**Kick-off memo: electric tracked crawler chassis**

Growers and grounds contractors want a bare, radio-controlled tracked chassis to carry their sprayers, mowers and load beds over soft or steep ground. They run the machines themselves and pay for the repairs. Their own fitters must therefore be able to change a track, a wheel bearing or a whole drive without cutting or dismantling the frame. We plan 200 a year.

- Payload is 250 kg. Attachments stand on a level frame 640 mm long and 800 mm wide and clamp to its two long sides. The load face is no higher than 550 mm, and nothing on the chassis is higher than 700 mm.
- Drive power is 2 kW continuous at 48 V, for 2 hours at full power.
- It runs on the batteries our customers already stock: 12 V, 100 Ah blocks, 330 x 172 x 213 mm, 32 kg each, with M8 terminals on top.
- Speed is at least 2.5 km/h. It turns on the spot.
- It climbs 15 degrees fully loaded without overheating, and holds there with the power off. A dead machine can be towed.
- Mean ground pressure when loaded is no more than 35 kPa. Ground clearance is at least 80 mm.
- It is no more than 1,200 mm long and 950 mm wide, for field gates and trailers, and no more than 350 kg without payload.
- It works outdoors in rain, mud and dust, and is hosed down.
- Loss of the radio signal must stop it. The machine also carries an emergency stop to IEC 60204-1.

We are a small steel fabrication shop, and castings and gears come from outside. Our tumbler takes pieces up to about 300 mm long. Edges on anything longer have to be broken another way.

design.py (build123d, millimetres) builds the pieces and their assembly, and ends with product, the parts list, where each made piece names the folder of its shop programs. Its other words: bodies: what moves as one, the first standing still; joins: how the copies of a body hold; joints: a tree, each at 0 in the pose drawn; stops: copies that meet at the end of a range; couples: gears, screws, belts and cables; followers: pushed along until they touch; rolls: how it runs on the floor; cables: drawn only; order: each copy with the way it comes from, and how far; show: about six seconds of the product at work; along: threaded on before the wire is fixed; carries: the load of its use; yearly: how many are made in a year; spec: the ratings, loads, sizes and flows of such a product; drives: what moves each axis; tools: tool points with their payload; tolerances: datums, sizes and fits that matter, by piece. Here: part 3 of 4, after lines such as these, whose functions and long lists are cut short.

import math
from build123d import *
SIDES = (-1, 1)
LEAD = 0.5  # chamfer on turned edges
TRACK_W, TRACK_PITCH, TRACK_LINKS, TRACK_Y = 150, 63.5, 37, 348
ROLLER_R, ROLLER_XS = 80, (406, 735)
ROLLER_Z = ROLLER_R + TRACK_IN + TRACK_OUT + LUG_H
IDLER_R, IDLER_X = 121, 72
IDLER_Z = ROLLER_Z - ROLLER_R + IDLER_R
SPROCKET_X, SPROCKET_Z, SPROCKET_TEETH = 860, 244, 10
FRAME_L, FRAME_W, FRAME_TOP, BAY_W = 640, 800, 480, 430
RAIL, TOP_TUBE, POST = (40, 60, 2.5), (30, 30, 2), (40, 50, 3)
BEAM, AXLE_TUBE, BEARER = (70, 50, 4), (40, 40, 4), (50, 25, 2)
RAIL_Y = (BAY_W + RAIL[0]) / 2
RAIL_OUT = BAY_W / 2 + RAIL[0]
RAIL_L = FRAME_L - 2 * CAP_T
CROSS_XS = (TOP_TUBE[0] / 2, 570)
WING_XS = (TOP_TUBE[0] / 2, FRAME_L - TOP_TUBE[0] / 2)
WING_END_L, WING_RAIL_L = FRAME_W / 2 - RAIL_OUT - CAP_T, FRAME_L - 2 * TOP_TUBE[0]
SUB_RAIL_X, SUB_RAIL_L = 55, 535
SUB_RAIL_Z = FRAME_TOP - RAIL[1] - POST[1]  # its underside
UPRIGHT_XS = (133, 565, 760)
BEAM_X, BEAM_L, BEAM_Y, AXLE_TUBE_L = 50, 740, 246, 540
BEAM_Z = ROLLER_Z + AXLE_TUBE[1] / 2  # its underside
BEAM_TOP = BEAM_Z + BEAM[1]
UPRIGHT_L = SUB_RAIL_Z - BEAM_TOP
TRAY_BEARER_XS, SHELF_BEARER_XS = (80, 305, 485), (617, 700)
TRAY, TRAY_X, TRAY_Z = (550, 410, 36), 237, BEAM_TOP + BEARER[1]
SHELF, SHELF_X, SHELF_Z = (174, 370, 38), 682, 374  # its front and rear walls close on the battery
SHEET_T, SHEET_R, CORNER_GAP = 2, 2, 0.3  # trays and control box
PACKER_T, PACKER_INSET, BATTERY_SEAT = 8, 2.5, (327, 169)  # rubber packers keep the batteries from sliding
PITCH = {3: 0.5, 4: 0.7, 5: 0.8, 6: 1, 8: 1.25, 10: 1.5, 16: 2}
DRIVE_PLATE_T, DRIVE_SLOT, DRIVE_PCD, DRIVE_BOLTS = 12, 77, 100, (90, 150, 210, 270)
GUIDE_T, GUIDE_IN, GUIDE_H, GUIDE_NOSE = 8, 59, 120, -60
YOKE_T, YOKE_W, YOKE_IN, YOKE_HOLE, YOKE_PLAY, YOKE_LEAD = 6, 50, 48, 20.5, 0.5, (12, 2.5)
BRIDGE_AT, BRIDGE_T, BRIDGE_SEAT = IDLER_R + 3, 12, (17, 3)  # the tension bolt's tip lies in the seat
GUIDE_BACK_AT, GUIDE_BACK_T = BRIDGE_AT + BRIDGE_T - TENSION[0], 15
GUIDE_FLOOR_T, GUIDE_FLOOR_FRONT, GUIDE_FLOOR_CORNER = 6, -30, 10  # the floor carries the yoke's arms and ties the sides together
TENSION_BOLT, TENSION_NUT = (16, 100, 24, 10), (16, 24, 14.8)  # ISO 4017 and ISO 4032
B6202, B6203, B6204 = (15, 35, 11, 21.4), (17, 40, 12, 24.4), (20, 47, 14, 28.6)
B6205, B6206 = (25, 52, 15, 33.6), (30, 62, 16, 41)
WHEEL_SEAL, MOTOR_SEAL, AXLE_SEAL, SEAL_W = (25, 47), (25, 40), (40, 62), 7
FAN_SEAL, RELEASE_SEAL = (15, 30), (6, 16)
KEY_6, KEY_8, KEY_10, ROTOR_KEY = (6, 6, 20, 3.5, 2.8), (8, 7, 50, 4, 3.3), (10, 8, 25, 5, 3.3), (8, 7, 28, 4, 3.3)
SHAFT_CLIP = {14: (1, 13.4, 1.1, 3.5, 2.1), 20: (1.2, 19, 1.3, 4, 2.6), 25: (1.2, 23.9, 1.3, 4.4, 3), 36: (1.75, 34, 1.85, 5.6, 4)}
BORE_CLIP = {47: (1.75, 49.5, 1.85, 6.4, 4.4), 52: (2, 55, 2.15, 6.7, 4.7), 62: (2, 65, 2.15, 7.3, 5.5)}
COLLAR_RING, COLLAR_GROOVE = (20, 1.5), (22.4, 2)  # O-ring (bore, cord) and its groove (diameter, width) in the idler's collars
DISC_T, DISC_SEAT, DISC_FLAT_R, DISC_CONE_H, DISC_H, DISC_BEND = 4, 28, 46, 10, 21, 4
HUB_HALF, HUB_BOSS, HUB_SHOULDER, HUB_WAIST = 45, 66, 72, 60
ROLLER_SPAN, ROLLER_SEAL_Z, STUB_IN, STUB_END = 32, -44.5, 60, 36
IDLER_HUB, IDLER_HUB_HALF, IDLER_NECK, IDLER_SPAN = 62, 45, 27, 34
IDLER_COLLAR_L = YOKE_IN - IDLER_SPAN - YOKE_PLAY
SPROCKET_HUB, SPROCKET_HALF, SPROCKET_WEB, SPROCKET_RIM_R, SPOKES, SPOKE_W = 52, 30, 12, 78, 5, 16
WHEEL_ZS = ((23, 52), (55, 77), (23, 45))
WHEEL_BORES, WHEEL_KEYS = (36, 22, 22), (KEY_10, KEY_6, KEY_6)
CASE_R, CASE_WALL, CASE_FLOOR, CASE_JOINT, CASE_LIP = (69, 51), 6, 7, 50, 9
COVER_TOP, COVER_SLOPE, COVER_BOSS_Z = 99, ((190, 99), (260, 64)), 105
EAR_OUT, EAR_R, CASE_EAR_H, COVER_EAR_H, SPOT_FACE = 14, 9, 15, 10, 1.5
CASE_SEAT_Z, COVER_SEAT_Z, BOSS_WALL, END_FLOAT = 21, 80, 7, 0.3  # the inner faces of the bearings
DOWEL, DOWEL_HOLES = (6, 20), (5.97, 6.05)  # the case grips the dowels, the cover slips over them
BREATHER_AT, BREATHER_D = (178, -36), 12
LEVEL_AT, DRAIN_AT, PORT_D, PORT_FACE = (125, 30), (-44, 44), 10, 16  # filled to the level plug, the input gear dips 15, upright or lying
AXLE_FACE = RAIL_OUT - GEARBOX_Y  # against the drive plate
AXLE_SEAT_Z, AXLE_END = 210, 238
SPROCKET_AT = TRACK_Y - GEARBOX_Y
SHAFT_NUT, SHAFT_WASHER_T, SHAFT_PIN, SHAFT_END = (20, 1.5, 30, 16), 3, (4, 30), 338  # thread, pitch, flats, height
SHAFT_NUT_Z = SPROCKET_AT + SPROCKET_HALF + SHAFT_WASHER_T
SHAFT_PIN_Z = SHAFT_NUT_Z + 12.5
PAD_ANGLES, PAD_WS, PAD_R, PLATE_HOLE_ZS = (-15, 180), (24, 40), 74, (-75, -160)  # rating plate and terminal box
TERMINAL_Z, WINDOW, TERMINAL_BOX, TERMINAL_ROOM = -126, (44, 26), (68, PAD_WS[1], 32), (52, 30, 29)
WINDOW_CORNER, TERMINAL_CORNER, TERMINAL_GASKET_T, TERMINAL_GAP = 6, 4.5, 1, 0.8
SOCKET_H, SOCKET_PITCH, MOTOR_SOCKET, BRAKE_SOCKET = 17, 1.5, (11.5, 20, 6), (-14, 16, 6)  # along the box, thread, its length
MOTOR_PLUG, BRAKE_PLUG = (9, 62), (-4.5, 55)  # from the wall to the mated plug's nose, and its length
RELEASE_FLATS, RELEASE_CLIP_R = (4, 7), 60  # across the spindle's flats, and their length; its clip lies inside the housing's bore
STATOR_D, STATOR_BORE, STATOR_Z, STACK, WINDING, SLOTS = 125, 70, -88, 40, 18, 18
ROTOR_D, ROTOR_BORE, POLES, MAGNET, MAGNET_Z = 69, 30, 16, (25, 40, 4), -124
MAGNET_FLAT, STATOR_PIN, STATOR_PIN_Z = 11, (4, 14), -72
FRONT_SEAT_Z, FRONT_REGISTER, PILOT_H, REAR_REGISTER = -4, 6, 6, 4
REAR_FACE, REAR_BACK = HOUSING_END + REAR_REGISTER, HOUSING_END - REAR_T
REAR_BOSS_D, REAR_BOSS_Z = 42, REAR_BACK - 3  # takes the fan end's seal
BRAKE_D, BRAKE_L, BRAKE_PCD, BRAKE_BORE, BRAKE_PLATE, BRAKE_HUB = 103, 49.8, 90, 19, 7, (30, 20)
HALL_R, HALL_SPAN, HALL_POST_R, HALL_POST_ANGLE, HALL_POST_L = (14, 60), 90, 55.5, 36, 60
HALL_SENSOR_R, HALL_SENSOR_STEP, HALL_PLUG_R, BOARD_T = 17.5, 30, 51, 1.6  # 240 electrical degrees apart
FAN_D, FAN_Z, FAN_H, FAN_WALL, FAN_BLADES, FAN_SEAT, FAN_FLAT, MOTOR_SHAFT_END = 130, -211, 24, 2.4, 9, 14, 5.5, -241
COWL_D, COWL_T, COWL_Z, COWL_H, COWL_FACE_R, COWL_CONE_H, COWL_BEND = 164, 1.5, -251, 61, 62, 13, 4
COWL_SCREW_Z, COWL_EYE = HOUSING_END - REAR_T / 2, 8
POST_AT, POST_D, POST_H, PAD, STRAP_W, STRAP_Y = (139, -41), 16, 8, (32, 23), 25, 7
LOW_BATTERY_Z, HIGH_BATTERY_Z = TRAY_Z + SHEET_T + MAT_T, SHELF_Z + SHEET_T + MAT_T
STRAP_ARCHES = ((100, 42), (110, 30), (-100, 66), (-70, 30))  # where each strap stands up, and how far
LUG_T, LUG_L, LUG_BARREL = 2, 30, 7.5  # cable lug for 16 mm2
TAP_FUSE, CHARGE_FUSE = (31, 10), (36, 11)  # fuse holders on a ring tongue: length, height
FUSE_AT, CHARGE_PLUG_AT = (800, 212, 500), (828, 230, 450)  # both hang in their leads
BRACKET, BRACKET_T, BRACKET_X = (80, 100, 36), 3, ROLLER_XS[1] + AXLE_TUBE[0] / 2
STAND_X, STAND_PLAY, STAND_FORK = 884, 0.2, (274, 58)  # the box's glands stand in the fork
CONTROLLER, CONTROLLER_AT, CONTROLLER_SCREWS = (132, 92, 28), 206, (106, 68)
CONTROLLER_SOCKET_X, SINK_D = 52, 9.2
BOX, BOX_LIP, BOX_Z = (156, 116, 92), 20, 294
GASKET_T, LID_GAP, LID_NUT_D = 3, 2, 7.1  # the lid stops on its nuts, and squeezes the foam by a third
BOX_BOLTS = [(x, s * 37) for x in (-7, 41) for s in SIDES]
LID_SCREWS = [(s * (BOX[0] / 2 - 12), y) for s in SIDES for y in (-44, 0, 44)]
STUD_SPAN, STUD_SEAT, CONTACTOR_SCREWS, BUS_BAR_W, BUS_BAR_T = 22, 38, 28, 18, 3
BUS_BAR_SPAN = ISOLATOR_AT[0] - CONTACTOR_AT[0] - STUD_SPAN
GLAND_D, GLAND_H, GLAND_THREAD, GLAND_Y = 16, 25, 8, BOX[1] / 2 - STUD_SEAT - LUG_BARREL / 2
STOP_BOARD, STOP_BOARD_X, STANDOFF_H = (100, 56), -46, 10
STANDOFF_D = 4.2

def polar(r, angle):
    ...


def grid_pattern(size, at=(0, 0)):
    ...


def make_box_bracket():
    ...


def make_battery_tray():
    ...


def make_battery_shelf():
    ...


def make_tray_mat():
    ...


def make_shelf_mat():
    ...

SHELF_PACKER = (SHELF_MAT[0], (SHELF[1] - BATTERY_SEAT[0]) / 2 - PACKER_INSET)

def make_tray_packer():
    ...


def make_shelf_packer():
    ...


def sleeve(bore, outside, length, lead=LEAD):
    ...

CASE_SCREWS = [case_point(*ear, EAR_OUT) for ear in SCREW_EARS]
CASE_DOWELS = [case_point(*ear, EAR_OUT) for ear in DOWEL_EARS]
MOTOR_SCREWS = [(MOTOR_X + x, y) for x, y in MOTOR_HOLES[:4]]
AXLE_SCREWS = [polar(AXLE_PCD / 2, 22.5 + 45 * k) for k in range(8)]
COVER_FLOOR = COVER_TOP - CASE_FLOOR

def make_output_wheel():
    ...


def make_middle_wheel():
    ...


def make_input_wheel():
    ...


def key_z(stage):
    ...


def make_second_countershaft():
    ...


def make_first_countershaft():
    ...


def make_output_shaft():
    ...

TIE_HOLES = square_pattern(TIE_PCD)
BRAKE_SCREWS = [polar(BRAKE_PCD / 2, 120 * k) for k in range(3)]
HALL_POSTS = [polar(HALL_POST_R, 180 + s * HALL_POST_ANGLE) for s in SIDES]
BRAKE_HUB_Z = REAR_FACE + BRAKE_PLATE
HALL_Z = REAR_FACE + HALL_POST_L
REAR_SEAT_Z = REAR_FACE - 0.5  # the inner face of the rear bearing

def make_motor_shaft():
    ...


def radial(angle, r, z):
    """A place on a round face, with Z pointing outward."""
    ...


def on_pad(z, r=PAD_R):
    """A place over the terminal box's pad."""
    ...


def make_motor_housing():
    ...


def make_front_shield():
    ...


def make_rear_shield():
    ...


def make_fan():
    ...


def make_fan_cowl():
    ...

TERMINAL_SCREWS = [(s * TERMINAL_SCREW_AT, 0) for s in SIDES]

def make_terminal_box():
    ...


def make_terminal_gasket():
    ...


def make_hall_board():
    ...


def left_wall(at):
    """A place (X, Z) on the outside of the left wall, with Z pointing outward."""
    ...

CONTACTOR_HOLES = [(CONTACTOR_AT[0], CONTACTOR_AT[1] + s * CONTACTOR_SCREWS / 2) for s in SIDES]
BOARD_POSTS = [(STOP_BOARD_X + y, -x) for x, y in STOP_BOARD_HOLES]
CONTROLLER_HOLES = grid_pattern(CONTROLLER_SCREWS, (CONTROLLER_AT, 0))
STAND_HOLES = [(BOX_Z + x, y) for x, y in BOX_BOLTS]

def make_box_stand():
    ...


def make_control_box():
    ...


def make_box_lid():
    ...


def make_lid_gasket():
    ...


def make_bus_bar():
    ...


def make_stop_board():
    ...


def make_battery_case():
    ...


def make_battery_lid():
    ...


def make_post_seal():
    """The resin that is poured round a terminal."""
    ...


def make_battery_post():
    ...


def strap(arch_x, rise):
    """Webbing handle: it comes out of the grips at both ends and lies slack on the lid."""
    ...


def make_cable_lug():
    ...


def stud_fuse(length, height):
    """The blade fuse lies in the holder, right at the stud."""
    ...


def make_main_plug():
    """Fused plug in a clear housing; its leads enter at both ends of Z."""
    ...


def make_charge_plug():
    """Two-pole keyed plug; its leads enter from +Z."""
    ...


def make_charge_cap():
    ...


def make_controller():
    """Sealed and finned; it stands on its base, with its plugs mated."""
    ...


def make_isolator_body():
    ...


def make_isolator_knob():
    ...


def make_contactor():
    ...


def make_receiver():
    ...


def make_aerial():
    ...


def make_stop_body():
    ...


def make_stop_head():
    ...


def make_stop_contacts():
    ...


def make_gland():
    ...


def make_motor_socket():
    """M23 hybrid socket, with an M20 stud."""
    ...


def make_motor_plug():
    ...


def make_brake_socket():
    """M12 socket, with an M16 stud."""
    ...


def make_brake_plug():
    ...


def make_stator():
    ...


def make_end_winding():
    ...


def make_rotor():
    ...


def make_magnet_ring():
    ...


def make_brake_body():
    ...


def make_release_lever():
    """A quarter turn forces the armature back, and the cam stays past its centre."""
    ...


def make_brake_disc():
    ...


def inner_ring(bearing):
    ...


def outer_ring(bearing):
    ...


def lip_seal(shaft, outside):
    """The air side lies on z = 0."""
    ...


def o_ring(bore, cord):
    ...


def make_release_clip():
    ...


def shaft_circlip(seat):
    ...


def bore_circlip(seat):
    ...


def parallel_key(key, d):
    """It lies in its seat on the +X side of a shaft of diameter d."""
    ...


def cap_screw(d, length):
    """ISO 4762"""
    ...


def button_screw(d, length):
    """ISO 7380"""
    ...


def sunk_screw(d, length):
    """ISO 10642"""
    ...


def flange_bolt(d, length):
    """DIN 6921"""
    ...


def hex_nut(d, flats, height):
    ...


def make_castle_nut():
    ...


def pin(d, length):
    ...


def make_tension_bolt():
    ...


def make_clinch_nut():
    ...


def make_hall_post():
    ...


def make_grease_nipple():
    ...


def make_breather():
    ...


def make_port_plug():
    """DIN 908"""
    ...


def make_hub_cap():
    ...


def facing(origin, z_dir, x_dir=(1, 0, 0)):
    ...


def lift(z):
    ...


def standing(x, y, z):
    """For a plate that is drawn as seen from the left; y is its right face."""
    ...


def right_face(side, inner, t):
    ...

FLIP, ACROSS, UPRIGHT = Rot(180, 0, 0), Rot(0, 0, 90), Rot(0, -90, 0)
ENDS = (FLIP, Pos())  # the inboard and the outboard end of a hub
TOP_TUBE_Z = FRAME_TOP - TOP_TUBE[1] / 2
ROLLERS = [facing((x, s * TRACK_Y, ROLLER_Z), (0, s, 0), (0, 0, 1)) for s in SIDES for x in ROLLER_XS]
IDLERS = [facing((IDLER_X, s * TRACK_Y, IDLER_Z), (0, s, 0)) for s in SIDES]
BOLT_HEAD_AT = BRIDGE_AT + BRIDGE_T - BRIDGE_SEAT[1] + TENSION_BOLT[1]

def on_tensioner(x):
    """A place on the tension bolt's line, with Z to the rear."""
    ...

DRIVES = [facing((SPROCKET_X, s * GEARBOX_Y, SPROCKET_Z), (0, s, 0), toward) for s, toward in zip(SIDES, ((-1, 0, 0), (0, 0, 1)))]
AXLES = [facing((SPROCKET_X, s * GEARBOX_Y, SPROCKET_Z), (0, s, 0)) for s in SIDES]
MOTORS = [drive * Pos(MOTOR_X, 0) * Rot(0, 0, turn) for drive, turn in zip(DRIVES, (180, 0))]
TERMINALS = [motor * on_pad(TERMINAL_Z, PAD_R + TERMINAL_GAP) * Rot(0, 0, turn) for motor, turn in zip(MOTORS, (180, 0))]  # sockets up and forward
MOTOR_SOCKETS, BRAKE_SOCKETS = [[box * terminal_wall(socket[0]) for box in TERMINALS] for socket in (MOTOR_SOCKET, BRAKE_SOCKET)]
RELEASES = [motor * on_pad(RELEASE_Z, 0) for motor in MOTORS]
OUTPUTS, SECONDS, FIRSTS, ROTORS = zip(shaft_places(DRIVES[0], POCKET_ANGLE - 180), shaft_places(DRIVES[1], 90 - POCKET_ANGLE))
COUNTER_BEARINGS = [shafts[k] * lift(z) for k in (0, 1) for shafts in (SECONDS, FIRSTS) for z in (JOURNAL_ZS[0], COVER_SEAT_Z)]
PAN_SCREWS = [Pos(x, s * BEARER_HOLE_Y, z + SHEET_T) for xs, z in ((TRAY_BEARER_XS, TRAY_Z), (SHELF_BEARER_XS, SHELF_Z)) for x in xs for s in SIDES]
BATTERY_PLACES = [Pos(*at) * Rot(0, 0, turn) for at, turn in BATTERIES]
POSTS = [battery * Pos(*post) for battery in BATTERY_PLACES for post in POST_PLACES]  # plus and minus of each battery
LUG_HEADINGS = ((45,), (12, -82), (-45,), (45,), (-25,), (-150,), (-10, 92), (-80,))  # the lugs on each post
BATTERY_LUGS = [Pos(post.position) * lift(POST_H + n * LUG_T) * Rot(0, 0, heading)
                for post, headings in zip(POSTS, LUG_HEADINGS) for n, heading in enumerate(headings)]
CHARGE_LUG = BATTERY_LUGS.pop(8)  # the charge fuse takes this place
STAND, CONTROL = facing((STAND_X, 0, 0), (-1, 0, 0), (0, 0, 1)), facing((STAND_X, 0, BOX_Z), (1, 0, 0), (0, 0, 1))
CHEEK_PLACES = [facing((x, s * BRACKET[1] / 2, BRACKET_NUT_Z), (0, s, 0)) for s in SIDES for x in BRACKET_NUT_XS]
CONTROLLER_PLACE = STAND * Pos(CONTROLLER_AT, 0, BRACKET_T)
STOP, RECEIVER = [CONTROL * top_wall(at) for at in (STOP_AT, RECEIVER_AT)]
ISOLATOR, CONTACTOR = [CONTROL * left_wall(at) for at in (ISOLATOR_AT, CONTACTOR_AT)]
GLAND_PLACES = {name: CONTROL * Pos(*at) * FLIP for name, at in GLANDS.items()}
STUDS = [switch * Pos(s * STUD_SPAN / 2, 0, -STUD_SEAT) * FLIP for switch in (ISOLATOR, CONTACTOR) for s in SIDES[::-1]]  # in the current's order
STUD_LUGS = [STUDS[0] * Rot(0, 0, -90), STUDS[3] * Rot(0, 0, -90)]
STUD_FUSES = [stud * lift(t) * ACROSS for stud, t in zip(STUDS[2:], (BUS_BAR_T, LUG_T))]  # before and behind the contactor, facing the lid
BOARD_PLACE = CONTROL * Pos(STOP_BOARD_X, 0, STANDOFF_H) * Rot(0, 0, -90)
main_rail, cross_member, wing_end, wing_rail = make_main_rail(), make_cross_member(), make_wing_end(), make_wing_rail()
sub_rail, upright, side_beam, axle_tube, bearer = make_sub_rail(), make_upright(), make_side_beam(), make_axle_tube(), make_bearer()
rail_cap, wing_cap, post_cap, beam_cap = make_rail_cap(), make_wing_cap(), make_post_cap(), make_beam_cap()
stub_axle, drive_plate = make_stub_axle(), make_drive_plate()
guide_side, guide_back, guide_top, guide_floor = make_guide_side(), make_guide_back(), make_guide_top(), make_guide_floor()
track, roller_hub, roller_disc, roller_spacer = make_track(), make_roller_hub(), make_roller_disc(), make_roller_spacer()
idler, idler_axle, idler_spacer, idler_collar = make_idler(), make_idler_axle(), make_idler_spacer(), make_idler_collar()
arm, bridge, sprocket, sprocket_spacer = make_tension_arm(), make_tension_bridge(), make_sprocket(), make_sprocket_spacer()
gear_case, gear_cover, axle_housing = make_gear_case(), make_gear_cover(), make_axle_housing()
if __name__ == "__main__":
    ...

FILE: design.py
    output_wheel, middle_wheel, input_wheel = make_output_wheel(), make_middle_wheel(), make_input_wheel()
    output_shaft, second_shaft, first_shaft = make_output_shaft(), make_second_countershaft(), make_first_countershaft()
    motor_shaft, motor_housing, front_shield, rear_shield = make_motor_shaft(), make_motor_housing(), make_front_shield(), make_rear_shield()
    fan, fan_cowl, hall_board, magnet, release_lever = make_fan(), make_fan_cowl(), make_hall_board(), make_magnet_ring(), make_release_lever()
    terminal_box, terminal_gasket, shelf_packer = make_terminal_box(), make_terminal_gasket(), make_shelf_packer()
    motor_socket, motor_plug, brake_socket, brake_plug = make_motor_socket(), make_motor_plug(), make_brake_socket(), make_brake_plug()
    stator, winding, rotor, brake_body, brake_disc = make_stator(), make_end_winding(), make_rotor(), make_brake_body(), make_brake_disc()
    battery_case, battery_lid, post_seal, battery_post = make_battery_case(), make_battery_lid(), make_post_seal(), make_battery_post()
    inner = {b: inner_ring(b) for b in (B6202, B6203, B6204, B6205, B6206)}
    outer = {b: outer_ring(b) for b in inner}
    shaft_clip, bore_clip = {d: shaft_circlip(d) for d in SHAFT_CLIP}, {d: bore_circlip(d) for d in BORE_CLIP}
    wheel_seal, motor_seal, axle_seal = lip_seal(*WHEEL_SEAL), lip_seal(*MOTOR_SEAL), lip_seal(*AXLE_SEAL)
    fan_seal, release_seal, rotor_key = lip_seal(*FAN_SEAL), lip_seal(*RELEASE_SEAL), parallel_key(ROTOR_KEY, ROTOR_BORE)
    collar_ring, release_clip = o_ring(*COLLAR_RING), make_release_clip()
    gear_key, brake_key = parallel_key(KEY_6, WHEEL_BORES[1]), parallel_key(KEY_6, BRAKE_BORE)
    output_key, sprocket_key = parallel_key(KEY_10, WHEEL_BORES[0]), parallel_key(KEY_8, B6206[0])
    m4x40, m5x25, m5x60, m6x25, m6x60, m8x25 = cap_screw(4, 40), cap_screw(5, 25), cap_screw(5, 60), cap_screw(6, 25), cap_screw(6, 60), cap_screw(8, 25)
    m3x6, m4x6, m4x8, m6x16 = button_screw(3, 6), button_screw(4, 6), button_screw(4, 8), button_screw(6, 16)
    bolt_6, bolt_8, bolt_10 = flange_bolt(6, 12), flange_bolt(8, 16), flange_bolt(10, 30)
    nut_6, nut_8, nut_16, gland_nut = hex_nut(6, 10, 7), hex_nut(8, 13, 6.8), hex_nut(*TENSION_NUT), hex_nut(GLAND_D, 22, 5)
    tension_bolt, castle_nut, shaft_pin, dowel = make_tension_bolt(), make_castle_nut(), pin(*SHAFT_PIN), pin(*DOWEL)
    washer, stator_pin, port_plug, m4x10 = sleeve(21, 37, SHAFT_WASHER_T, 0), pin(*STATOR_PIN), make_port_plug(), sunk_screw(4, 10)
    nipple, breather, hub_cap, hall_post = make_grease_nipple(), make_breather(), make_hub_cap(), make_hall_post()
    lug, tap_fuse, gland, clinch_nut = make_cable_lug(), stud_fuse(*TAP_FUSE), make_gland(), make_clinch_nut()
    lid_nut, standoff = sleeve(4, LID_NUT_D, SHEET_T + LID_GAP, 0), sleeve(3, STANDOFF_D, STANDOFF_H, 0)

    assembly = Compound(children=[
        *[Pos(x, 0, ROLLER_Z) * ACROSS * axle_tube for x in ROLLER_XS],  # Axle tube
        *[place * stub_axle for place in ROLLERS],  # Stub axle
        *[Pos(BEAM_X + BEAM_L / 2, s * BEAM_Y, BEAM_Z + BEAM[1] / 2) * side_beam for s in SIDES],  # Side beam
        *[facing((BEAM_X + (1 + e) * BEAM_L / 2, s * BEAM_Y, BEAM_Z + BEAM[1] / 2), (e, 0, 0), (0, 1, 0)) * beam_cap for s in SIDES for e in SIDES],  # Beam cap
        *[Pos(x, 0, TRAY_Z - BEARER[1] / 2) * ACROSS * bearer for x in TRAY_BEARER_XS],  # Bearer
        *[Pos(x, 0, SHELF_Z - BEARER[1] / 2) * ACROSS * bearer for x in SHELF_BEARER_XS],  # Bearer
        *[Pos(x, s * RAIL_Y, BEAM_TOP + UPRIGHT_L / 2) * UPRIGHT * upright for s in SIDES for x in UPRIGHT_XS],  # Upright
        *[Pos(SUB_RAIL_X + SUB_RAIL_L / 2, s * RAIL_Y, SUB_RAIL_Z + POST[1] / 2) * sub_rail for s in SIDES],  # Sub rail
        *[facing((SUB_RAIL_X + (1 + e) * SUB_RAIL_L / 2, s * RAIL_Y, SUB_RAIL_Z + POST[1] / 2), (e, 0, 0), (0, 1, 0)) * post_cap for s in SIDES for e in SIDES],  # Post cap
        *[Pos(UPRIGHT_XS[2], s * RAIL_Y, SUB_RAIL_Z) * ACROSS * post_cap for s in SIDES],  # Post cap
        *[Pos(FRAME_L / 2, s * RAIL_Y, FRAME_TOP - RAIL[1] / 2) * main_rail for s in SIDES],  # Main rail
        *[facing(((FRAME_L + e * RAIL_L) / 2, s * RAIL_Y, FRAME_TOP - RAIL[1] / 2), (e, 0, 0), (0, 1, 0)) * rail_cap for s in SIDES for e in SIDES],  # Rail cap
        *[Pos(x, 0, TOP_TUBE_Z) * ACROSS * cross_member for x in CROSS_XS],  # Cross member
        *[Pos(x, s * (RAIL_OUT + WING_END_L / 2), TOP_TUBE_Z) * ACROSS * wing_end for s in SIDES for x in WING_XS],  # Wing end
        *[facing((x, s * (RAIL_OUT + WING_END_L), TOP_TUBE_Z), (0, s, 0)) * wing_cap for s in SIDES for x in WING_XS],  # Wing cap
        *[Pos(FRAME_L / 2, s * (FRAME_W - TOP_TUBE[0]) / 2, TOP_TUBE_Z) * wing_rail for s in SIDES],  # Wing rail
        *[standing(SPROCKET_X, right_face(s, RAIL_OUT, DRIVE_PLATE_T), SPROCKET_Z) * drive_plate for s in SIDES],  # Drive plate
        *[standing(IDLER_X, s * TRACK_Y + right_face(e * s, GUIDE_IN, GUIDE_T), IDLER_Z) * guide_side for s in SIDES for e in SIDES],  # Guide side
        *[place * on_tensioner(GUIDE_BACK_AT) * guide_back for place in IDLERS],  # Guide back
        *[Pos(IDLER_X, s * TRACK_Y, IDLER_Z + GUIDE_H / 2) * guide_top for s in SIDES],  # Guide top
        *[Pos(IDLER_X, s * TRACK_Y, IDLER_Z - YOKE_W / 2 - YOKE_PLAY - GUIDE_FLOOR_T) * guide_floor for s in SIDES],  # Guide floor
        Pos(BRACKET_X, 0, BEAM_Z) * FLIP * make_box_bracket(),  # Box bracket-1
        *[place * lift(-BRACKET_T) * FLIP * clinch_nut for place in CHEEK_PLACES],  # Bracket nut
        Pos(TRAY_X, 0, TRAY_Z) * make_battery_tray(),  # Battery tray-1
        Pos(SHELF_X, 0, SHELF_Z) * make_battery_shelf(),  # Battery shelf-1
        Pos(TRAY_X, 0, TRAY_Z + SHEET_T) * make_tray_mat(),  # Tray mat-1
        Pos(SHELF_X, 0, SHELF_Z + SHEET_T) * make_shelf_mat(),  # Shelf mat-1
        Pos(TRAY_X, 0, LOW_BATTERY_Z) * make_tray_packer(),  # Tray packer-1
        *[Pos(SHELF_X, s * (BATTERY_SEAT[0] + SHELF_PACKER[1]) / 2, HIGH_BATTERY_Z) * shelf_packer for s in SIDES],  # Shelf packer
        *[place * m6x16 for place in PAN_SCREWS],  # Tray screw
        *[place * lift(-SHEET_T - BEARER[2]) * FLIP * nut_6 for place in PAN_SCREWS],  # Tray nut

        *[standing(0, s * TRACK_Y, 0) * track for s in SIDES],  # Track
        *[place * roller_hub for place in ROLLERS],  # Roller hub
        *[place * end * lift(DISC_SEAT + DISC_T) * roller_disc for place in ROLLERS for end in ENDS],  # Roller disc
        *[place * end * lift(ROLLER_SPAN - B6204[2]) * outer[B6204] for place in ROLLERS for end in ENDS],  # Roller bearing outer ring
        *[place * end * lift(ROLLER_SPAN - B6204[2]) * inner[B6204] for place in ROLLERS for end in ENDS],  # Roller bearing inner ring
        *[place * lift(B6204[2] - ROLLER_SPAN) * roller_spacer for place in ROLLERS],  # Roller spacer
        *[place * end * lift(ROLLER_SPAN) * bore_clip[B6204[1]] for place in ROLLERS for end in ENDS],  # Roller bore circlip
        *[place * lift(ROLLER_SPAN) * shaft_clip[B6204[0]] for place in ROLLERS],  # Stub axle circlip

        *[place * lift(ROLLER_SEAL_Z) * wheel_seal for place in ROLLERS],  # Roller seal
        *[place * lift(HUB_HALF) * hub_cap for place in ROLLERS],  # Hub cap
        *[place * radial(0, HUB_WAIST / 2, 0) * nipple for place in ROLLERS],  # Grease nipple

        *[place * idler for place in IDLERS],  # Idler
        *[place * idler_axle for place in IDLERS],  # Idler axle
        *[place * end * lift(IDLER_SPAN - B6204[2]) * outer[B6204] for place in IDLERS for end in ENDS],  # Idler bearing outer ring
        *[place * end * lift(IDLER_SPAN - B6204[2]) * inner[B6204] for place in IDLERS for end in ENDS],  # Idler bearing inner ring
        *[place * lift(B6204[2] - IDLER_SPAN) * idler_spacer for place in IDLERS],  # Idler spacer
        *[place * end * lift(IDLER_SPAN) * idler_collar for place in IDLERS for end in ENDS],  # Idler collar
        *[place * end * lift(IDLER_SPAN + IDLER_COLLAR_L / 2) * collar_ring for place in IDLERS for end in ENDS],  # Idler collar O-ring
        *[place * end * lift(IDLER_SPAN) * bore_clip[B6204[1]] for place in IDLERS for end in ENDS],  # Idler bore circlip
        *[place * end * lift(IDLER_HUB_HALF - LEAD) * FLIP * wheel_seal for place in IDLERS for end in ENDS],  # Idler seal
        *[place * end * lift(YOKE_IN + YOKE_T + YOKE_PLAY) * shaft_clip[B6204[0]] for place in IDLERS for end in ENDS],  # Idler axle circlip
        *[place * end * lift(YOKE_IN) * arm for place in IDLERS for end in ENDS],  # Tension arm
        *[place * on_tensioner(BRIDGE_AT) * bridge for place in IDLERS],  # Tension bridge
        *[place * on_tensioner(BOLT_HEAD_AT) * tension_bolt for place in IDLERS],  # Tension bolt
        *[place * on_tensioner(GUIDE_BACK_AT + GUIDE_BACK_T) * nut_16 for place in IDLERS],  # Tension lock nut

        *[place * lift(SPROCKET_AT) * sprocket for place in OUTPUTS],  # Sprocket
        *[place * lift(SPROCKET_AT) * sprocket_key for place in OUTPUTS],  # Sprocket key
        *[place * lift(AXLE_SEAT_Z + B6206[2]) * sprocket_spacer for place in OUTPUTS],  # Sprocket spacer
        *[place * lift(SPROCKET_AT + SPROCKET_HALF) * washer for place in OUTPUTS],  # Sprocket washer
        *[place * lift(SHAFT_NUT_Z) * castle_nut for place in OUTPUTS],  # Castle nut
        *[place * radial(0, -SHAFT_PIN[1] / 2, SHAFT_PIN_Z) * shaft_pin for place in OUTPUTS],  # Castle nut pin
        *[place * output_shaft for place in OUTPUTS],  # Output shaft
        *[place * lift(WHEEL_ZS[0][0]) * output_wheel for place in OUTPUTS],  # Output gear
        *[place * lift(key_z(0)) * output_key for place in OUTPUTS],  # Output gear key
        *[place * lift(WHEEL_ZS[0][1]) * shaft_clip[WHEEL_BORES[0]] for place in OUTPUTS],  # Output gear circlip
        *[place * lift(CASE_SEAT_Z - B6205[2]) * outer[B6205] for place in OUTPUTS],  # Output bearing outer ring
        *[place * lift(CASE_SEAT_Z - B6205[2]) * inner[B6205] for place in OUTPUTS],  # Output bearing inner ring
        *[place * lift(AXLE_SEAT_Z) * outer[B6206] for place in OUTPUTS],  # Axle bearing outer ring
        *[place * lift(AXLE_SEAT_Z) * inner[B6206] for place in OUTPUTS],  # Axle bearing inner ring
        *[place * lift(AXLE_SEAT_Z + B6206[2]) * bore_clip[B6206[1]] for place in AXLES],  # Axle bearing circlip
        *[place * lift(AXLE_END - LEAD) * FLIP * axle_seal for place in AXLES],  # Axle seal
        *[place * axle_housing for place in AXLES],  # Axle housing
        *[place * Pos(x, y, COVER_FLOOR + SPOT_FACE) * FLIP * m8x25 for place in AXLES for x, y in AXLE_SCREWS],  # Axle housing screw
        *[place * Pos(*polar(DRIVE_PCD / 2, a), AXLE_FACE + DRIVE_PLATE_T) * bolt_10 for place in AXLES for a in DRIVE_BOLTS],  # Drive bolt
        *[place * second_shaft for place in SECONDS],  # Second countershaft
        *[place * lift(WHEEL_ZS[1][0]) * middle_wheel for place in SECONDS],  # Middle gear
        *[place * first_shaft for place in FIRSTS],  # First countershaft
        *[place * lift(WHEEL_ZS[2][0]) * input_wheel for place in FIRSTS],  # Input gear
        *[shafts[k] * lift(key_z(stage)) * gear_key for k in (0, 1) for stage, shafts in ((1, SECONDS), (2, FIRSTS))],  # Gear key
        *[place * outer[B6203] for place in COUNTER_BEARINGS],  # Countershaft bearing outer ring
        *[place * inner[B6203] for place in COUNTER_BEARINGS],  # Countershaft bearing inner ring
        *[place * gear_case for place in DRIVES],  # Gear case
        *[place * gear_cover for place in DRIVES],  # Gear cover
        *[place * Pos(x, y, CASE_JOINT - 12) * dowel for place in DRIVES for x, y in CASE_DOWELS],  # Case dowel
        *[place * Pos(x, y, CASE_JOINT + COVER_EAR_H) * m6x25 for place in DRIVES for x, y in CASE_SCREWS],  # Case screw
        *[place * Pos(*BREATHER_AT, COVER_TOP - SPOT_FACE) * breather for place in DRIVES],  # Breather plug
        *[place * Pos(*at, COVER_TOP - SPOT_FACE) * port_plug for place in DRIVES for at in (LEVEL_AT, DRAIN_AT)],  # Gearbox plug
        *[place * Pos(x, y, CASE_JOINT) * m6x60 for place in DRIVES for x, y in MOTOR_SCREWS],  # Motor screw

        *[place * motor_housing for place in MOTORS],  # Motor housing
        *[place * front_shield for place in MOTORS],  # Front shield
        *[place * rear_shield for place in MOTORS],  # Rear shield
        *[place * Pos(x, y, -6) * m5x25 for place in MOTORS for x, y in TIE_HOLES],  # Front shield screw
        *[place * Pos(x, y, REAR_BACK) * FLIP * m5x25 for place in MOTORS for x, y in TIE_HOLES],  # Rear shield screw
        *[place * lift(STATOR_Z) * stator for place in MOTORS],  # Motor stator
        *[place * on_pad(STATOR_PIN_Z, PAD_R - STATOR_PIN[1]) * stator_pin for place in MOTORS],  # Stator pin
        *[place * lift(STATOR_Z + STACK / 2) * end * lift(STACK / 2) * winding for place in MOTORS for end in ENDS],  # Stator winding
        *[place * motor_shaft for place in ROTORS],  # Motor shaft
        *[place * lift(STATOR_Z) * rotor for place in ROTORS],  # Motor rotor
        *[place * lift(STATOR_Z + STACK / 2) * rotor_key for place in ROTORS],  # Rotor key
        *[place * lift(MAGNET_Z) * magnet for place in ROTORS],  # Hall magnet ring
        *[place * lift(FRONT_SEAT_Z - B6205[2]) * outer[B6205] for place in MOTORS],  # Front motor bearing outer ring
        *[place * lift(FRONT_SEAT_Z - B6205[2]) * inner[B6205] for place in MOTORS],  # Front motor bearing inner ring
        *[place * lift(FRONT_SEAT_Z - B6205[2]) * FLIP * bore_clip[B6205[1]] for place in MOTORS],  # Front shield circlip
        *[place * lift(FRONT_SEAT_Z) * shaft_clip[B6205[0]] for place in ROTORS],  # Motor shaft circlip
        *[place * lift(PILOT_H - LEAD - SEAL_W) * motor_seal for place in MOTORS],  # Motor seal
        *[place * lift(REAR_SEAT_Z - B6202[2]) * outer[B6202] for place in MOTORS],  # Rear motor bearing outer ring
        *[place * lift(REAR_SEAT_Z - B6202[2]) * inner[B6202] for place in MOTORS],  # Rear motor bearing inner ring
        *[place * lift(REAR_BOSS_Z + LEAD) * fan_seal for place in MOTORS],  # Fan end seal
        *[place * lift(REAR_FACE) * brake_body for place in MOTORS],  # Brake body
        *[place * lift(BRAKE_HUB_Z) * brake_disc for place in ROTORS],  # Brake disc
        *[place * release_lever for place in RELEASES],  # Brake release lever
        *[place * lift(PAD_R - LEAD) * FLIP * release_seal for place in RELEASES],  # Release spindle seal
        *[place * lift(RELEASE_CLIP_R) * ACROSS * ACROSS * release_clip for place in RELEASES],  # Release spindle clip
        *[place * lift(BRAKE_HUB_Z + BRAKE_HUB[1] / 2) * brake_key for place in ROTORS],  # Brake key
        *[place * Pos(x, y, REAR_FACE + BRAKE_L) * m5x60 for place in MOTORS for x, y in BRAKE_SCREWS],  # Brake screw
        *[place * Pos(x, y, REAR_FACE) * hall_post for place in MOTORS for x, y in HALL_POSTS],  # Hall board post
        *[place * lift(HALL_Z) * hall_board for place in MOTORS],  # Hall sensor board
        *[place * Pos(x, y, HALL_Z + BOARD_T) * m3x6 for place in MOTORS for x, y in HALL_POSTS],  # Hall board screw
        *[place * lift(-TERMINAL_GAP) * terminal_gasket for place in TERMINALS],  # Terminal box gasket
        *[place * terminal_box for place in TERMINALS],  # Terminal box
        *[place * Pos(x, y, TERMINAL_BOX[2]) * m4x40 for place in TERMINALS for x, y in TERMINAL_SCREWS],  # Terminal box screw
        *[place * motor_socket for place in MOTOR_SOCKETS],  # Motor socket
        *[place * lift(MOTOR_PLUG[0]) * motor_plug for place in MOTOR_SOCKETS],  # Motor plug
        *[place * brake_socket for place in BRAKE_SOCKETS],  # Brake socket
        *[place * lift(BRAKE_PLUG[0]) * brake_plug for place in BRAKE_SOCKETS],  # Brake plug
        *[place * lift(FAN_Z) * fan for place in ROTORS],  # Fan
        *[place * lift(FAN_Z - FAN_H - 0.2) * FLIP * ACROSS * ACROSS * shaft_clip[FAN_SEAT] for place in ROTORS],  # Fan circlip
        *[place * lift(COWL_Z) * fan_cowl for place in MOTORS],  # Fan cowl
        *[place * radial(90 * k, COWL_D / 2, COWL_SCREW_Z) * m4x8 for place in MOTORS for k in range(4)],  # Cowl screw with thread lock

        *[place * battery_case for place in BATTERY_PLACES],  # Battery
        *[place * battery_lid for place in BATTERY_PLACES],  # Battery lid
        *[place * battery_post for place in POSTS],  # Battery terminal
        *[place * post_seal for place in POSTS[0::2]],  # Plus terminal resin
        *[place * post_seal for place in POSTS[1::2]],  # Minus terminal resin
        BATTERY_PLACES[0] * strap(*STRAP_ARCHES[0]),  # Front battery strap-1
        BATTERY_PLACES[1] * strap(*STRAP_ARCHES[1]),  # Left battery strap-1
        BATTERY_PLACES[2] * strap(*STRAP_ARCHES[2]),  # Right battery strap-1
        BATTERY_PLACES[3] * strap(*STRAP_ARCHES[3]),  # Raised battery strap-1
        *[place * lug for place in BATTERY_LUGS + STUD_LUGS],  # Cable lug
        CHARGE_LUG * stud_fuse(*CHARGE_FUSE),  # Charge fuse-1
        *[post * lift(POST_H + len(headings) * LUG_T) * bolt_8 for post, headings in zip(POSTS, LUG_HEADINGS)],  # Terminal bolt
        Pos(*FUSE_AT) * make_main_plug(),  # Main plug-1
        Pos(*CHARGE_PLUG_AT) * FLIP * make_charge_plug(),  # Charge plug-1
        Pos(*CHARGE_PLUG_AT) * FLIP * make_charge_cap(),  # Charge plug cap-1

        STAND * make_box_stand(),  # Box stand-1
        *[place * lift(STAND_PLAY + BRACKET_T) * bolt_6 for place in CHEEK_PLACES],  # Stand bolt
        CONTROL * make_control_box(),  # Control box-1
        CONTROL * lift(BOX[2] + LID_GAP - GASKET_T) * make_lid_gasket(),  # Lid gasket-1
        CONTROL * lift(BOX[2] + LID_GAP) * make_box_lid(),  # Box lid-1
        *[CONTROL * Pos(x, y, BOX[2] - SHEET_T) * lid_nut for x, y in LID_SCREWS],  # Lid nut
        *[CONTROL * Pos(x, y, BOX[2] + LID_GAP + SHEET_T) * m4x6 for x, y in LID_SCREWS],  # Lid screw
        *[CONTROL * Pos(x, y, SHEET_T) * clinch_nut for x, y in BOX_BOLTS],  # Box nut
        *[STAND * Pos(x, y, BRACKET_T) * bolt_6 for x, y in STAND_HOLES],  # Box bolt
        *[place * gland for place in GLAND_PLACES.values()],  # Cable gland
        *[place * lift(-SHEET_T) * FLIP * gland_nut for place in GLAND_PLACES.values()],  # Gland nut
        CONTROLLER_PLACE * make_controller(),  # Motor controller-1
        *[STAND * Pos(x, y, SINK_D / 2 - 1.12 * 4) * FLIP * m4x10 for x, y in CONTROLLER_HOLES],  # Controller screw with thread lock
        STOP * make_stop_body(),  # Emergency stop body-1
        STOP * make_stop_head(),  # Emergency stop button-1
        STOP * make_stop_contacts(),  # Emergency stop contacts-1
        STOP * lift(-SHEET_T) * FLIP * sleeve(22, 29, 6),  # Emergency stop nut-1
        ISOLATOR * make_isolator_body(),  # Isolator switch-1
        ISOLATOR * make_isolator_knob(),  # Isolator knob-1
        ISOLATOR * hex_nut(22, 27, 5),  # Isolator nut-1
        CONTACTOR * make_contactor(),  # Contactor-1
        *[CONTROL * left_wall(at) * m4x8 for at in CONTACTOR_HOLES],  # Contactor screw with thread lock
        STUDS[1] * Pos(-BUS_BAR_SPAN / 2, 0) * make_bus_bar(),  # Bus bar-1
        *[place * tap_fuse for place in STUD_FUSES],  # Tap fuse
        *[stud * lift(t) * nut_8 for stud, t in zip(STUDS, (LUG_T, BUS_BAR_T, BUS_BAR_T + LUG_T, 2 * LUG_T))],  # Stud nut
        RECEIVER * make_receiver(),  # Radio receiver-1
        RECEIVER * make_aerial(),  # Antenna-1
        *[CONTROL * Pos(x, y) * standoff for x, y in BOARD_POSTS],  # Board standoff
        BOARD_PLACE * make_stop_board(),  # Stop board-1
        *[CONTROL * Pos(x, y, STANDOFF_H + BOARD_T) * m3x6 for x, y in BOARD_POSTS],  # Stop board screw
    ])


# ======================================================================== product
def made(material, finish, *names, **more):
    return {name: {"folder": name.lower().replace(" ", "_"), "material": material, "finish": finish, **more} for name in names}


def bought(what, *names, **more):
    return {name: {"bought": what, **more} for name in names}


def thread(male, d, start, end, pitch=None):
    start, end = [list(p) if isinstance(p, tuple) else [0, 0, p] for p in (start, end)]
    return {"male": male, "d": d, "pitch": pitch or PITCH[d], "from": start, "to": end}


def steel(grams, finish="zinc steel", **more):
    return {"material": "steel", "finish": finish, "grams": grams, **more}


def plastic(grams, finish="black plastic", **more):
    return {"material": "PA6", "finish": finish, "grams": grams, **more}


def rubber(grams):
    return {"material": "rubber NBR", "finish": "black rubber", "grams": grams}


def rings(what, name, **more):
    return bought(what, f"{name} outer ring", f"{name} inner ring", **more)


def circlip(standard, table, seat, *names):
    return bought(f"circlip {standard} {seat} x {table[seat][0]}", *names, material="spring steel", finish="blackened steel", grams=round(seat ** 2 / 300, 1), flexible=True)


BLACK, YELLOW_ZINC, BLACK_ZINC = "black paint", "#c2a94e zinc steel", "#2a2c30 zinc steel"
CELL = "lead-acid battery 6-EVF-100, 12 V 100 Ah"
MOTOR_RPM, RATED_TORQUE, PEAK_TORQUE = 3000, 3.2, 8.3  # N m at 23 A, and at the controller's 60 A
EFFICIENCY = 0.91  # three spur stages at 97 %
MOTOR_SET = f"brushless motor stator and rotor set {STATOR_D} x {STACK}, 48 V, 1 kW, {MOTOR_RPM} rpm, {RATED_TORQUE} N m, keyed, with winding thermistor"
BRAKE = "spring-applied brake 8 N m, 48 V 25 W, bore 19, 103 x 49.8, flange, with latching hand release"
E_STOP = "emergency stop mushroom button, 22 mm, latching, 2 NC contacts, 3 A"
MAIN_SWITCH = "battery isolator switch 48 V 200 A, panel mount, M8 studs"
RADIO = "radio receiver 2.4 GHz, 12 to 72 V, with fail-safe stop relay, start relay and bulkhead antenna"
CHARGE_PLUG = "two-pole keyed charge plug 50 A, with dust cap"
STUD_THREADS = [thread(True, 8, (s * STUD_SPAN / 2, 0, -STUD_SEAT - 13), (s * STUD_SPAN / 2, 0, -STUD_SEAT)) for s in SIDES]
PIECES = {
    **made("mild steel S235", BLACK, "Axle tube", "Side beam", "Beam cap", "Bearer", "Upright", "Sub rail", "Post cap", "Main rail", "Rail cap",
           "Cross member", "Wing end", "Wing cap", "Wing rail", "Guide back", "Box bracket", "Box stand", "Tension arm"),
    **made("structural steel S355", BLACK, "Drive plate", "Guide side", "Guide top", "Guide floor", "Tension bridge"),
    **made("alloy steel 42CrMo4", BLACK, "Stub axle"),
    **made("galvanised steel DX51D", "zinc steel", "Battery tray", "Battery shelf"),
    **made("rubber", "black rubber", "Tray mat", "Shelf mat", "Tray packer", "Shelf packer", "Terminal box gasket"),
    **made("mild steel S235", YELLOW_ZINC, "Roller hub"),
    **made("structural steel S355", YELLOW_ZINC, "Roller disc"),
    **made("mild steel S235", "zinc steel", "Roller spacer", "Idler spacer"),
    **made("stainless steel 303", "stainless steel", "Idler collar", "Sprocket spacer"),
    **made("steel C45", BLACK_ZINC, "Idler axle"),
    **made("ductile iron", BLACK, "Idler", "Sprocket"),
    **made("alloy steel 42CrMo4", "steel", "Output shaft"),
    **made("case-hardening steel 16MnCr5", "steel", "Output gear", "Middle gear", "Input gear", "Second countershaft", "First countershaft", "Motor shaft"),
    **made("aluminium A356", BLACK, "Gear case", "Gear cover"),
    **made("aluminium 6061-T6", BLACK, "Axle housing", "Front shield", "Rear shield", "Terminal box"),
    **made("aluminium 6063-T6", "aluminium", "Motor housing"),
    **made("PA6-GF30", "black plastic", "Fan"),
    **made("aluminium 3003-H14", BLACK, "Fan cowl"),
    **made("FR4", "green", "Hall sensor board", "Stop board"),
    **made("aluminium 5052-H32", BLACK, "Control box", "Box lid"),
    **made("foam", "black foam", "Lid gasket"),
    **made("copper", "tin", "Bus bar"),
    **bought(f"rubber track {TRACK_W} x {TRACK_PITCH} x {TRACK_LINKS}, with steel cords and cores", "Track", material="rubber", finish="#3a3d42 rubber", grams=14500),
    **rings("BEARING 6204", "Roller bearing"), **rings("BEARING 6204", "Idler bearing"), **rings("BEARING 6203", "Countershaft bearing"),
    **rings("BEARING 6205", "Output bearing"),
    **rings("ball bearing 6205-2RS, 25 x 52 x 15", "Front motor bearing", **steel(64, "steel")),
    **rings("ball bearing 6202-2RS, 15 x 35 x 11", "Rear motor bearing", **steel(22, "steel")),
    **rings("ball bearing 6206-2RS, 30 x 62 x 16", "Axle bearing", **steel(100, "steel")),
    **circlip("DIN 472", BORE_CLIP, 47, "Roller bore circlip", "Idler bore circlip"),
    **circlip("DIN 472", BORE_CLIP, 52, "Front shield circlip"), **circlip("DIN 472", BORE_CLIP, 62, "Axle bearing circlip"),
    **circlip("DIN 471", SHAFT_CLIP, 14, "Fan circlip"), **circlip("DIN 471", SHAFT_CLIP, 20, "Stub axle circlip", "Idler axle circlip"),
    **circlip("DIN 471", SHAFT_CLIP, 25, "Motor shaft circlip"), **circlip("DIN 471", SHAFT_CLIP, 36, "Output gear circlip"),
    **bought("rotary shaft seal 25 x 47 x 7, type A, nbr", "Roller seal", "Idler seal", **rubber(16)),
    **bought("rotary shaft seal 25 x 40 x 7, type A, nbr", "Motor seal", **rubber(12)),
    **bought("rotary shaft seal 40 x 62 x 7, type A, nbr", "Axle seal", **rubber(24)),
    **bought("rotary shaft seal 15 x 30 x 7, type AS, nbr", "Fan end seal", **rubber(8)),
    **bought("rotary shaft seal 6 x 16 x 7, type A, nbr", "Release spindle seal", **rubber(3)),
    **bought("ORING 20x1.5", "Idler collar O-ring", material="rubber NBR"), **bought("DIN6799 5", "Release spindle clip", flexible=True),
    **bought("screw plug DIN908 M10x1, steel, hexagon socket 5", "Gearbox plug", **steel(7, threads=[thread(True, PORT_D, -8, 0, 1)])),
    **bought("push-in bearing end cap 47 mm", "Hub cap", **rubber(8)),
    **bought("cone grease nipple M6", "Grease nipple", **steel(3, threads=[thread(True, 6, -5.5, 0)])),
    **bought("breather and filler plug M12 x 1.5", "Breather plug", **steel(20, threads=[thread(True, BREATHER_D, -8, 0, 1.5)])),
    **bought("round-ended key 6 x 6 x 20, DIN 6885", "Gear key", "Brake key", **steel(5, "steel")),
    **bought("round-ended key 8 x 7 x 50, DIN 6885", "Sprocket key", **steel(21, "steel")),
    **bought("round-ended key 8 x 7 x 28, DIN 6885", "Rotor key", **steel(12, "steel")),
    **bought("round-ended key 10 x 8 x 25, DIN 6885", "Output gear key", **steel(14, "steel")),
    **bought("ISO7089 M20", "Sprocket washer"), **bought("ISO2338 6x20", "Case dowel"), **bought("ISO2338 4x14", "Stator pin"),
    **bought("castle nut DIN 937 M20 x 1.5", "Castle nut", **steel(45, threads=[thread(False, SHAFT_NUT[0], 0, SHAFT_NUT[3], SHAFT_NUT[1])])),
    **bought("spring pin ISO 8752 4 x 30", "Castle nut pin", **steel(2)),
    **bought("ISO4017 M16x100", "Tension bolt", finish=BLACK_ZINC), **bought("ISO4032 M16", "Tension lock nut"),
    **bought("ISO7380 M6x16", "Tray screw"), **bought("ISO7040 M6", "Tray nut"), **bought("ISO4032 M8", "Stud nut"),
    **bought("ISO4762 M8x25", "Axle housing screw"), **bought("ISO4762 M6x25", "Case screw"), **bought("ISO4762 M6x60", "Motor screw"),
    **bought("ISO4762 M5x25", "Front shield screw", "Rear shield screw"), **bought("ISO4762 M5x60", "Brake screw"), **bought("ISO4762 M4x40", "Terminal box screw"),
    **bought("ISO7380 M4x8", "Cowl screw with thread lock", "Contactor screw with thread lock", finish="zinc steel"),
    **bought("ISO10642 M4x10", "Controller screw with thread lock"), **bought("ISO7380 M4x6", "Lid screw"),
    **bought("ISO7380 M3x6", "Hall board screw", "Stop board screw"),
    **bought("serrated flange bolt DIN 6921 M10 x 30, 10.9", "Drive bolt", **steel(35, threads=[thread(True, 10, -30, 0)])),
    **bought("serrated flange bolt DIN 6921 M8 x 16", "Terminal bolt", **steel(16, "nickel", threads=[thread(True, 8, -16, 0)])),
    **bought("serrated flange bolt DIN 6921 M6 x 12", "Box bolt", "Stand bolt", **steel(6, threads=[thread(True, 6, -12, 0)])),
    **bought("STANDOFF M4x4", "Lid nut"), **bought("CLINCH M6", "Box nut", "Bracket nut"), **bought("STANDOFF M3x10", "Board standoff"),
    **bought("male-female hexagon standoff M3 x 60 + 6, 5.5 across flats", "Hall board post",
             **steel(12, threads=[thread(True, 3, -6, 0), thread(False, 3, HALL_POST_L - 7, HALL_POST_L)])),
    **bought(MOTOR_SET, "Motor stator", material="laminated silicon steel", finish="steel", grams=2200),
    **bought(MOTOR_SET, "Stator winding", material="copper", finish="copper", grams=450),
    **bought(MOTOR_SET, "Motor rotor", material="steel with neodymium magnets", finish="nickel", grams=880),
    **bought("16-pole ring magnet 40 x 25 x 4 with a D bore, the encoder ring of the Hall sensors", "Hall magnet ring", material="ferrite", finish="dark grey", grams=15),
    **bought(BRAKE, "Brake body", **steel(1790)), **bought(BRAKE, "Brake disc", **steel(144, "black linings")), **bought(BRAKE, "Brake release lever", **steel(45)),
    **bought("keyed hybrid panel socket M23, IP67, 3 x 30 A and 7 signal contacts", "Motor socket", material="brass", finish="nickel", grams=55,
             threads=[thread(True, MOTOR_SOCKET[1], -MOTOR_SOCKET[2], 0, SOCKET_PITCH), thread(True, 23, 9, 24, 1)]),
    **bought("keyed hybrid cable plug M23, IP67, 3 x 30 A and 7 signal contacts", "Motor plug", material="brass", finish="nickel", grams=110,
             threads=[thread(False, 23, 0, 15, 1)]),
    **bought("keyed screw-in socket M12, IP67, short M16 stud, 3 x 4 A", "Brake socket", material="brass", finish="nickel", grams=14,
             threads=[thread(True, BRAKE_SOCKET[1], -BRAKE_SOCKET[2], 0, SOCKET_PITCH), thread(False, 12, -5, 4, 1)]),
    **bought("keyed cable plug M12, IP67, 3 x 4 A", "Brake plug", **plastic(23, threads=[thread(True, 12, 0, 8.5, 1)])),
    **bought(CELL, "Battery", material="ABS", finish="#ff5a14 plastic", grams=31600),
    **bought(CELL, "Battery lid", material="ABS", finish="#26282c plastic", grams=700),
    **bought(CELL, "Battery terminal", material="brass", finish="brass", grams=40, threads=[thread(False, 8, POST_H - 17, POST_H)]),
    **bought(CELL, "Plus terminal resin", material="epoxy", finish="red plastic", grams=2),
    **bought(CELL, "Minus terminal resin", material="epoxy", finish="blue plastic", grams=2),
    **bought(CELL, "Front battery strap", "Left battery strap", "Right battery strap", "Raised battery strap", material="PP webbing", finish="white fabric", grams=10),
    **bought("tube cable lug 16 mm2, M8", "Cable lug", material="copper", finish="tin", grams=9),
    **bought("ring terminal M8 with blade fuse holder, 3 A 80 V, for 0.5 mm2", "Tap fuse", material="copper", finish="black plastic", grams=6),
    **bought("ring terminal M8 with sealed blade fuse holder, 20 A 80 V, for 6 mm2", "Charge fuse", material="copper", finish="black plastic", grams=14),
    **bought("service plug with 100 A 80 V fuse", "Main plug", material="PC", finish="clear", grams=45),
    **bought(CHARGE_PLUG, "Charge plug", material="PC", finish="clear", grams=35), **bought(CHARGE_PLUG, "Charge plug cap", material="rubber", finish="red rubber", grams=3),
    **bought("GLAND M16", "Cable gland", finish="black plastic"),
    **bought("gland locknut M16 x 1.5", "Gland nut", **plastic(2, threads=[thread(False, GLAND_D, 0, 5, 1.5)])),
    **bought("two-channel brushless motor controller 48 V, 2 x 30 A, 60 A peak, in a finned IP65 heat sink case; Hall, thermistor, enable and radio inputs",
             "Motor controller", material="aluminium", finish="aluminium", grams=1100,
             threads=[thread(False, 4, (x, y, 0), (x, y, 9)) for x, y in grid_pattern(CONTROLLER_SCREWS)]),
    **bought(E_STOP, "Emergency stop body", **plastic(14, threads=[thread(True, 22, -13, -0.5, 1.5)])),
    **bought(E_STOP, "Emergency stop button", **plastic(14, "red plastic")),
    **bought(E_STOP, "Emergency stop contacts", **plastic(28, "grey plastic")),
    **bought(E_STOP, "Emergency stop nut", **plastic(4, "grey plastic", threads=[thread(False, 22, 0, 6, 1.5)])),
    **bought(MAIN_SWITCH, "Isolator switch", **plastic(130, threads=STUD_THREADS[::-1] + [thread(True, 22, -SHEET_T, 10, 1.5)])),
    **bought(MAIN_SWITCH, "Isolator knob", **plastic(12, "red plastic")),
    **bought(MAIN_SWITCH, "Isolator nut", **plastic(3, threads=[thread(False, 22, 0, 5, 1.5)])),
    **bought("sealed DC contactor 100 A, coil 48 V 5 W, mirror contact, M8 studs", "Contactor", **plastic(190, threads=STUD_THREADS + [
        thread(False, 4, (0, s * CONTACTOR_SCREWS / 2, -SHEET_T - 9), (0, s * CONTACTOR_SCREWS / 2, -SHEET_T)) for s in SIDES])),
    **bought(RADIO, "Radio receiver", **plastic(35, threads=[thread(True, 6.35, -SHEET_T, 7, 0.706)])),
    **bought(RADIO, "Antenna", **plastic(5, threads=[thread(False, 6.35, 0, 8, 0.706)])),
}
PIECES["Guide back"]["threads"] = [thread(False, TENSION_BOLT[0], 0, GUIDE_BACK_T)]
PIECES["Output shaft"]["threads"] = [thread(True, SHAFT_NUT[0], SHAFT_NUT_Z - 0.5, SHAFT_END, SHAFT_NUT[1])]


def one(name, k=0):
    return f"{name}-{k + 1}"


def some(name, count, k=0):
    """The k-th run of so many copies."""
    return [one(name, k * count + n) for n in range(count)]


def each(k, *names):
    return [one(name, k) for name in names]


def bearing(name, k):
    return each(k, f"{name} outer ring", f"{name} inner ring")


def put(copies, way=None, travel=0):
    copies = [copies] if isinstance(copies, str) else copies
    return {"put": copies, "from": list(way), "travel": travel} if way else {"put": copies}


def spot(place, *at):
    return [round(v, 2) for v in (place * Pos(*at)).position]


def way_of(place, *direction):
    return [round(v, 4) for v in (place * Pos(*direction)).position - place.position]


BODIES, JOINS, JOINTS, COUPLES, FOLLOWERS, STOPS, DRIVE_LIST = {"frame": []}, [], [], [], [], [], []
ABOVE, BELOW, FRONT, REAR = (0, 0, 1), (0, 0, -1), (-1, 0, 0), (1, 0, 0)


def join(how, first, *others):
    JOINS.extend([first, other, how] for other in others)


def hinge(name, copies, place, on="frame", axis=(0, 1, 0), **more):
    BODIES[name] = copies
    JOINTS.append({"name": name, "type": "hinge", "on": on, "moves": name, "at": spot(place, 0, 0, 0), "axis": list(axis), **more})

def frame_steps():
    """The frame is MIG welded in a jig, from the axles up; where plate meets tube, the arc is kept on the plate."""
    order = [put(one("Side beam", 0)), put(one("Bearer", 1), ABOVE, 40), put(one("Side beam", 1), BELOW, 60),
             put(each(0, "Bearer") + each(2, "Bearer"), ABOVE, 40), put(some("Axle tube", 2), BELOW, 60), put(one("Box bracket"), REAR, 40),
             *[put(some("Bracket nut", 2, k), (0, -s, 0), 10) for k, s in enumerate(SIDES)]]
    join("weld", one("Box bracket"), one("Axle tube", 1))
    join("press", one("Box bracket"), *some("Bracket nut", 4))
    for k, s in enumerate(SIDES):
        out, beam, rail, plate, sub = (0, s, 0), *each(k, "Side beam", "Main rail", "Drive plate", "Sub rail")
        uprights, sides, wing_ends = some("Upright", 3, k), some("Guide side", 2, k), some("Wing end", 2, k)
        caps, top_cap = some("Post cap", 2, k), one("Post cap", 4 + k)
        join("weld", beam, *some("Axle tube", 2), *some("Beam cap", 2, k), *some("Bearer", 3), *uprights, plate, sides[0])
        join("weld", sub, *uprights[:2], *caps, rail)
        join("weld", plate, *uprights[1:], one("Bearer", 3), one("Bearer", 4))
        join("weld", uprights[2], top_cap)
        join("weld", rail, *some("Rail cap", 2, k), *some("Cross member", 2), *wing_ends)
        join("weld", one("Guide back", k), *sides)
        join("weld", one("Guide top", k), *sides, one("Guide back", k))
        join("weld", one("Guide floor", k), *sides, one("Guide back", k))
        for n in (0, 1):
            join("weld", one("Stub axle", 2 * k + n), one("Axle tube", n))
            join("weld", wing_ends[n], one("Wing cap", 2 * k + n), one("Wing rail", k))
        order += [put(some("Stub axle", 2, k), out, 80), put(one("Beam cap", 2 * k), FRONT, 20), put(one("Beam cap", 2 * k + 1), REAR, 20),
                  put(sides[0], out, 20), put(one("Guide back", k), REAR, 20), put(one("Guide floor", k), out, 20), put(sides[1], out, 20),
                  put(one("Guide top", k), ABOVE, 20), put(uprights, ABOVE, 40), put(top_cap, ABOVE, 20), put(plate, out, 40), put(sub, ABOVE, 20),
                  put(caps[0], FRONT, 20), put(caps[1], REAR, 20), put(rail, ABOVE, 20),
                  put(one("Rail cap", 2 * k), FRONT, 20), put(one("Rail cap", 2 * k + 1), REAR, 20),
                  put(wing_ends, out, 20), put(some("Wing cap", 2, k), out, 20), put(one("Wing rail", k), ABOVE, 40)]
    order += [put([one("Bearer", 3), one("Bearer", 4)], ABOVE, 40), put(some("Cross member", 2), ABOVE, 40)]
    join("glue", one("Battery tray"), one("Tray mat"))
    join("glue", one("Battery shelf"), one("Shelf mat"))
    join("glue", one("Tray mat"), one("Tray packer"))
    join("glue", one("Shelf mat"), *some("Shelf packer", 2))
    return order + [put(one("Battery tray"), FRONT, 560), put(one("Battery shelf"), REAR, 240), put(some("Tray screw", 10), ABOVE, 50),
                    put(some("Tray nut", 10), BELOW, 30), *[{"put": [one(name)], "path": [[0, 0, 40], [-560, 0, 0]]} for name in ("Tray mat", "Tray packer")],
                    put(one("Shelf mat"), ABOVE, 120), put(some("Shelf packer", 2), ABOVE, 120)]


def roller_steps(n, *beside):
    k, name = n // 2, f"{SIDE_NAMES[n // 2]} {('front', 'rear')[n % 2]} roller"
    out, inward = (0, SIDES[k], 0), (0, -SIDES[k], 0)
    hub, seal, cap, nipple, spacer, clip = each(n, "Roller hub", "Roller seal", "Hub cap", "Grease nipple", "Roller spacer", "Stub axle circlip")
    discs, clips, races = some("Roller disc", 2, n), some("Roller bore circlip", 2, n), some("Roller bearing outer ring", 2, n)
    hinge(name, [hub, seal, cap, nipple, *discs, *clips, *races], ROLLERS[n])
    COUPLES.append({"follows": name, "drive": f"{SIDE_NAMES[k]} sprocket", "between": [discs[1], one("Sprocket", k)], "belt": one("Track", k)})
    join("weld", hub, *discs)
    join("press", hub, *races, seal, cap)
    join("snap", hub, *clips)
    join("snap", one("Stub axle", n), clip)
    return [{"group": name, "steps": [
        put(hub), put(discs[0], inward, 50), put(discs[1], out, 50), put(clips[0], inward, 20), put(bearing("Roller bearing", 2 * n), out, 100),
        put(spacer, out, 90), put(bearing("Roller bearing", 2 * n + 1), out, 40), put(clips[1], out, 20), put(seal, inward, 20), put(nipple, ABOVE, 20)]},
        put(["@" + name, *beside], out, 110), put(clip, out, 20), put(cap, out, 20)]
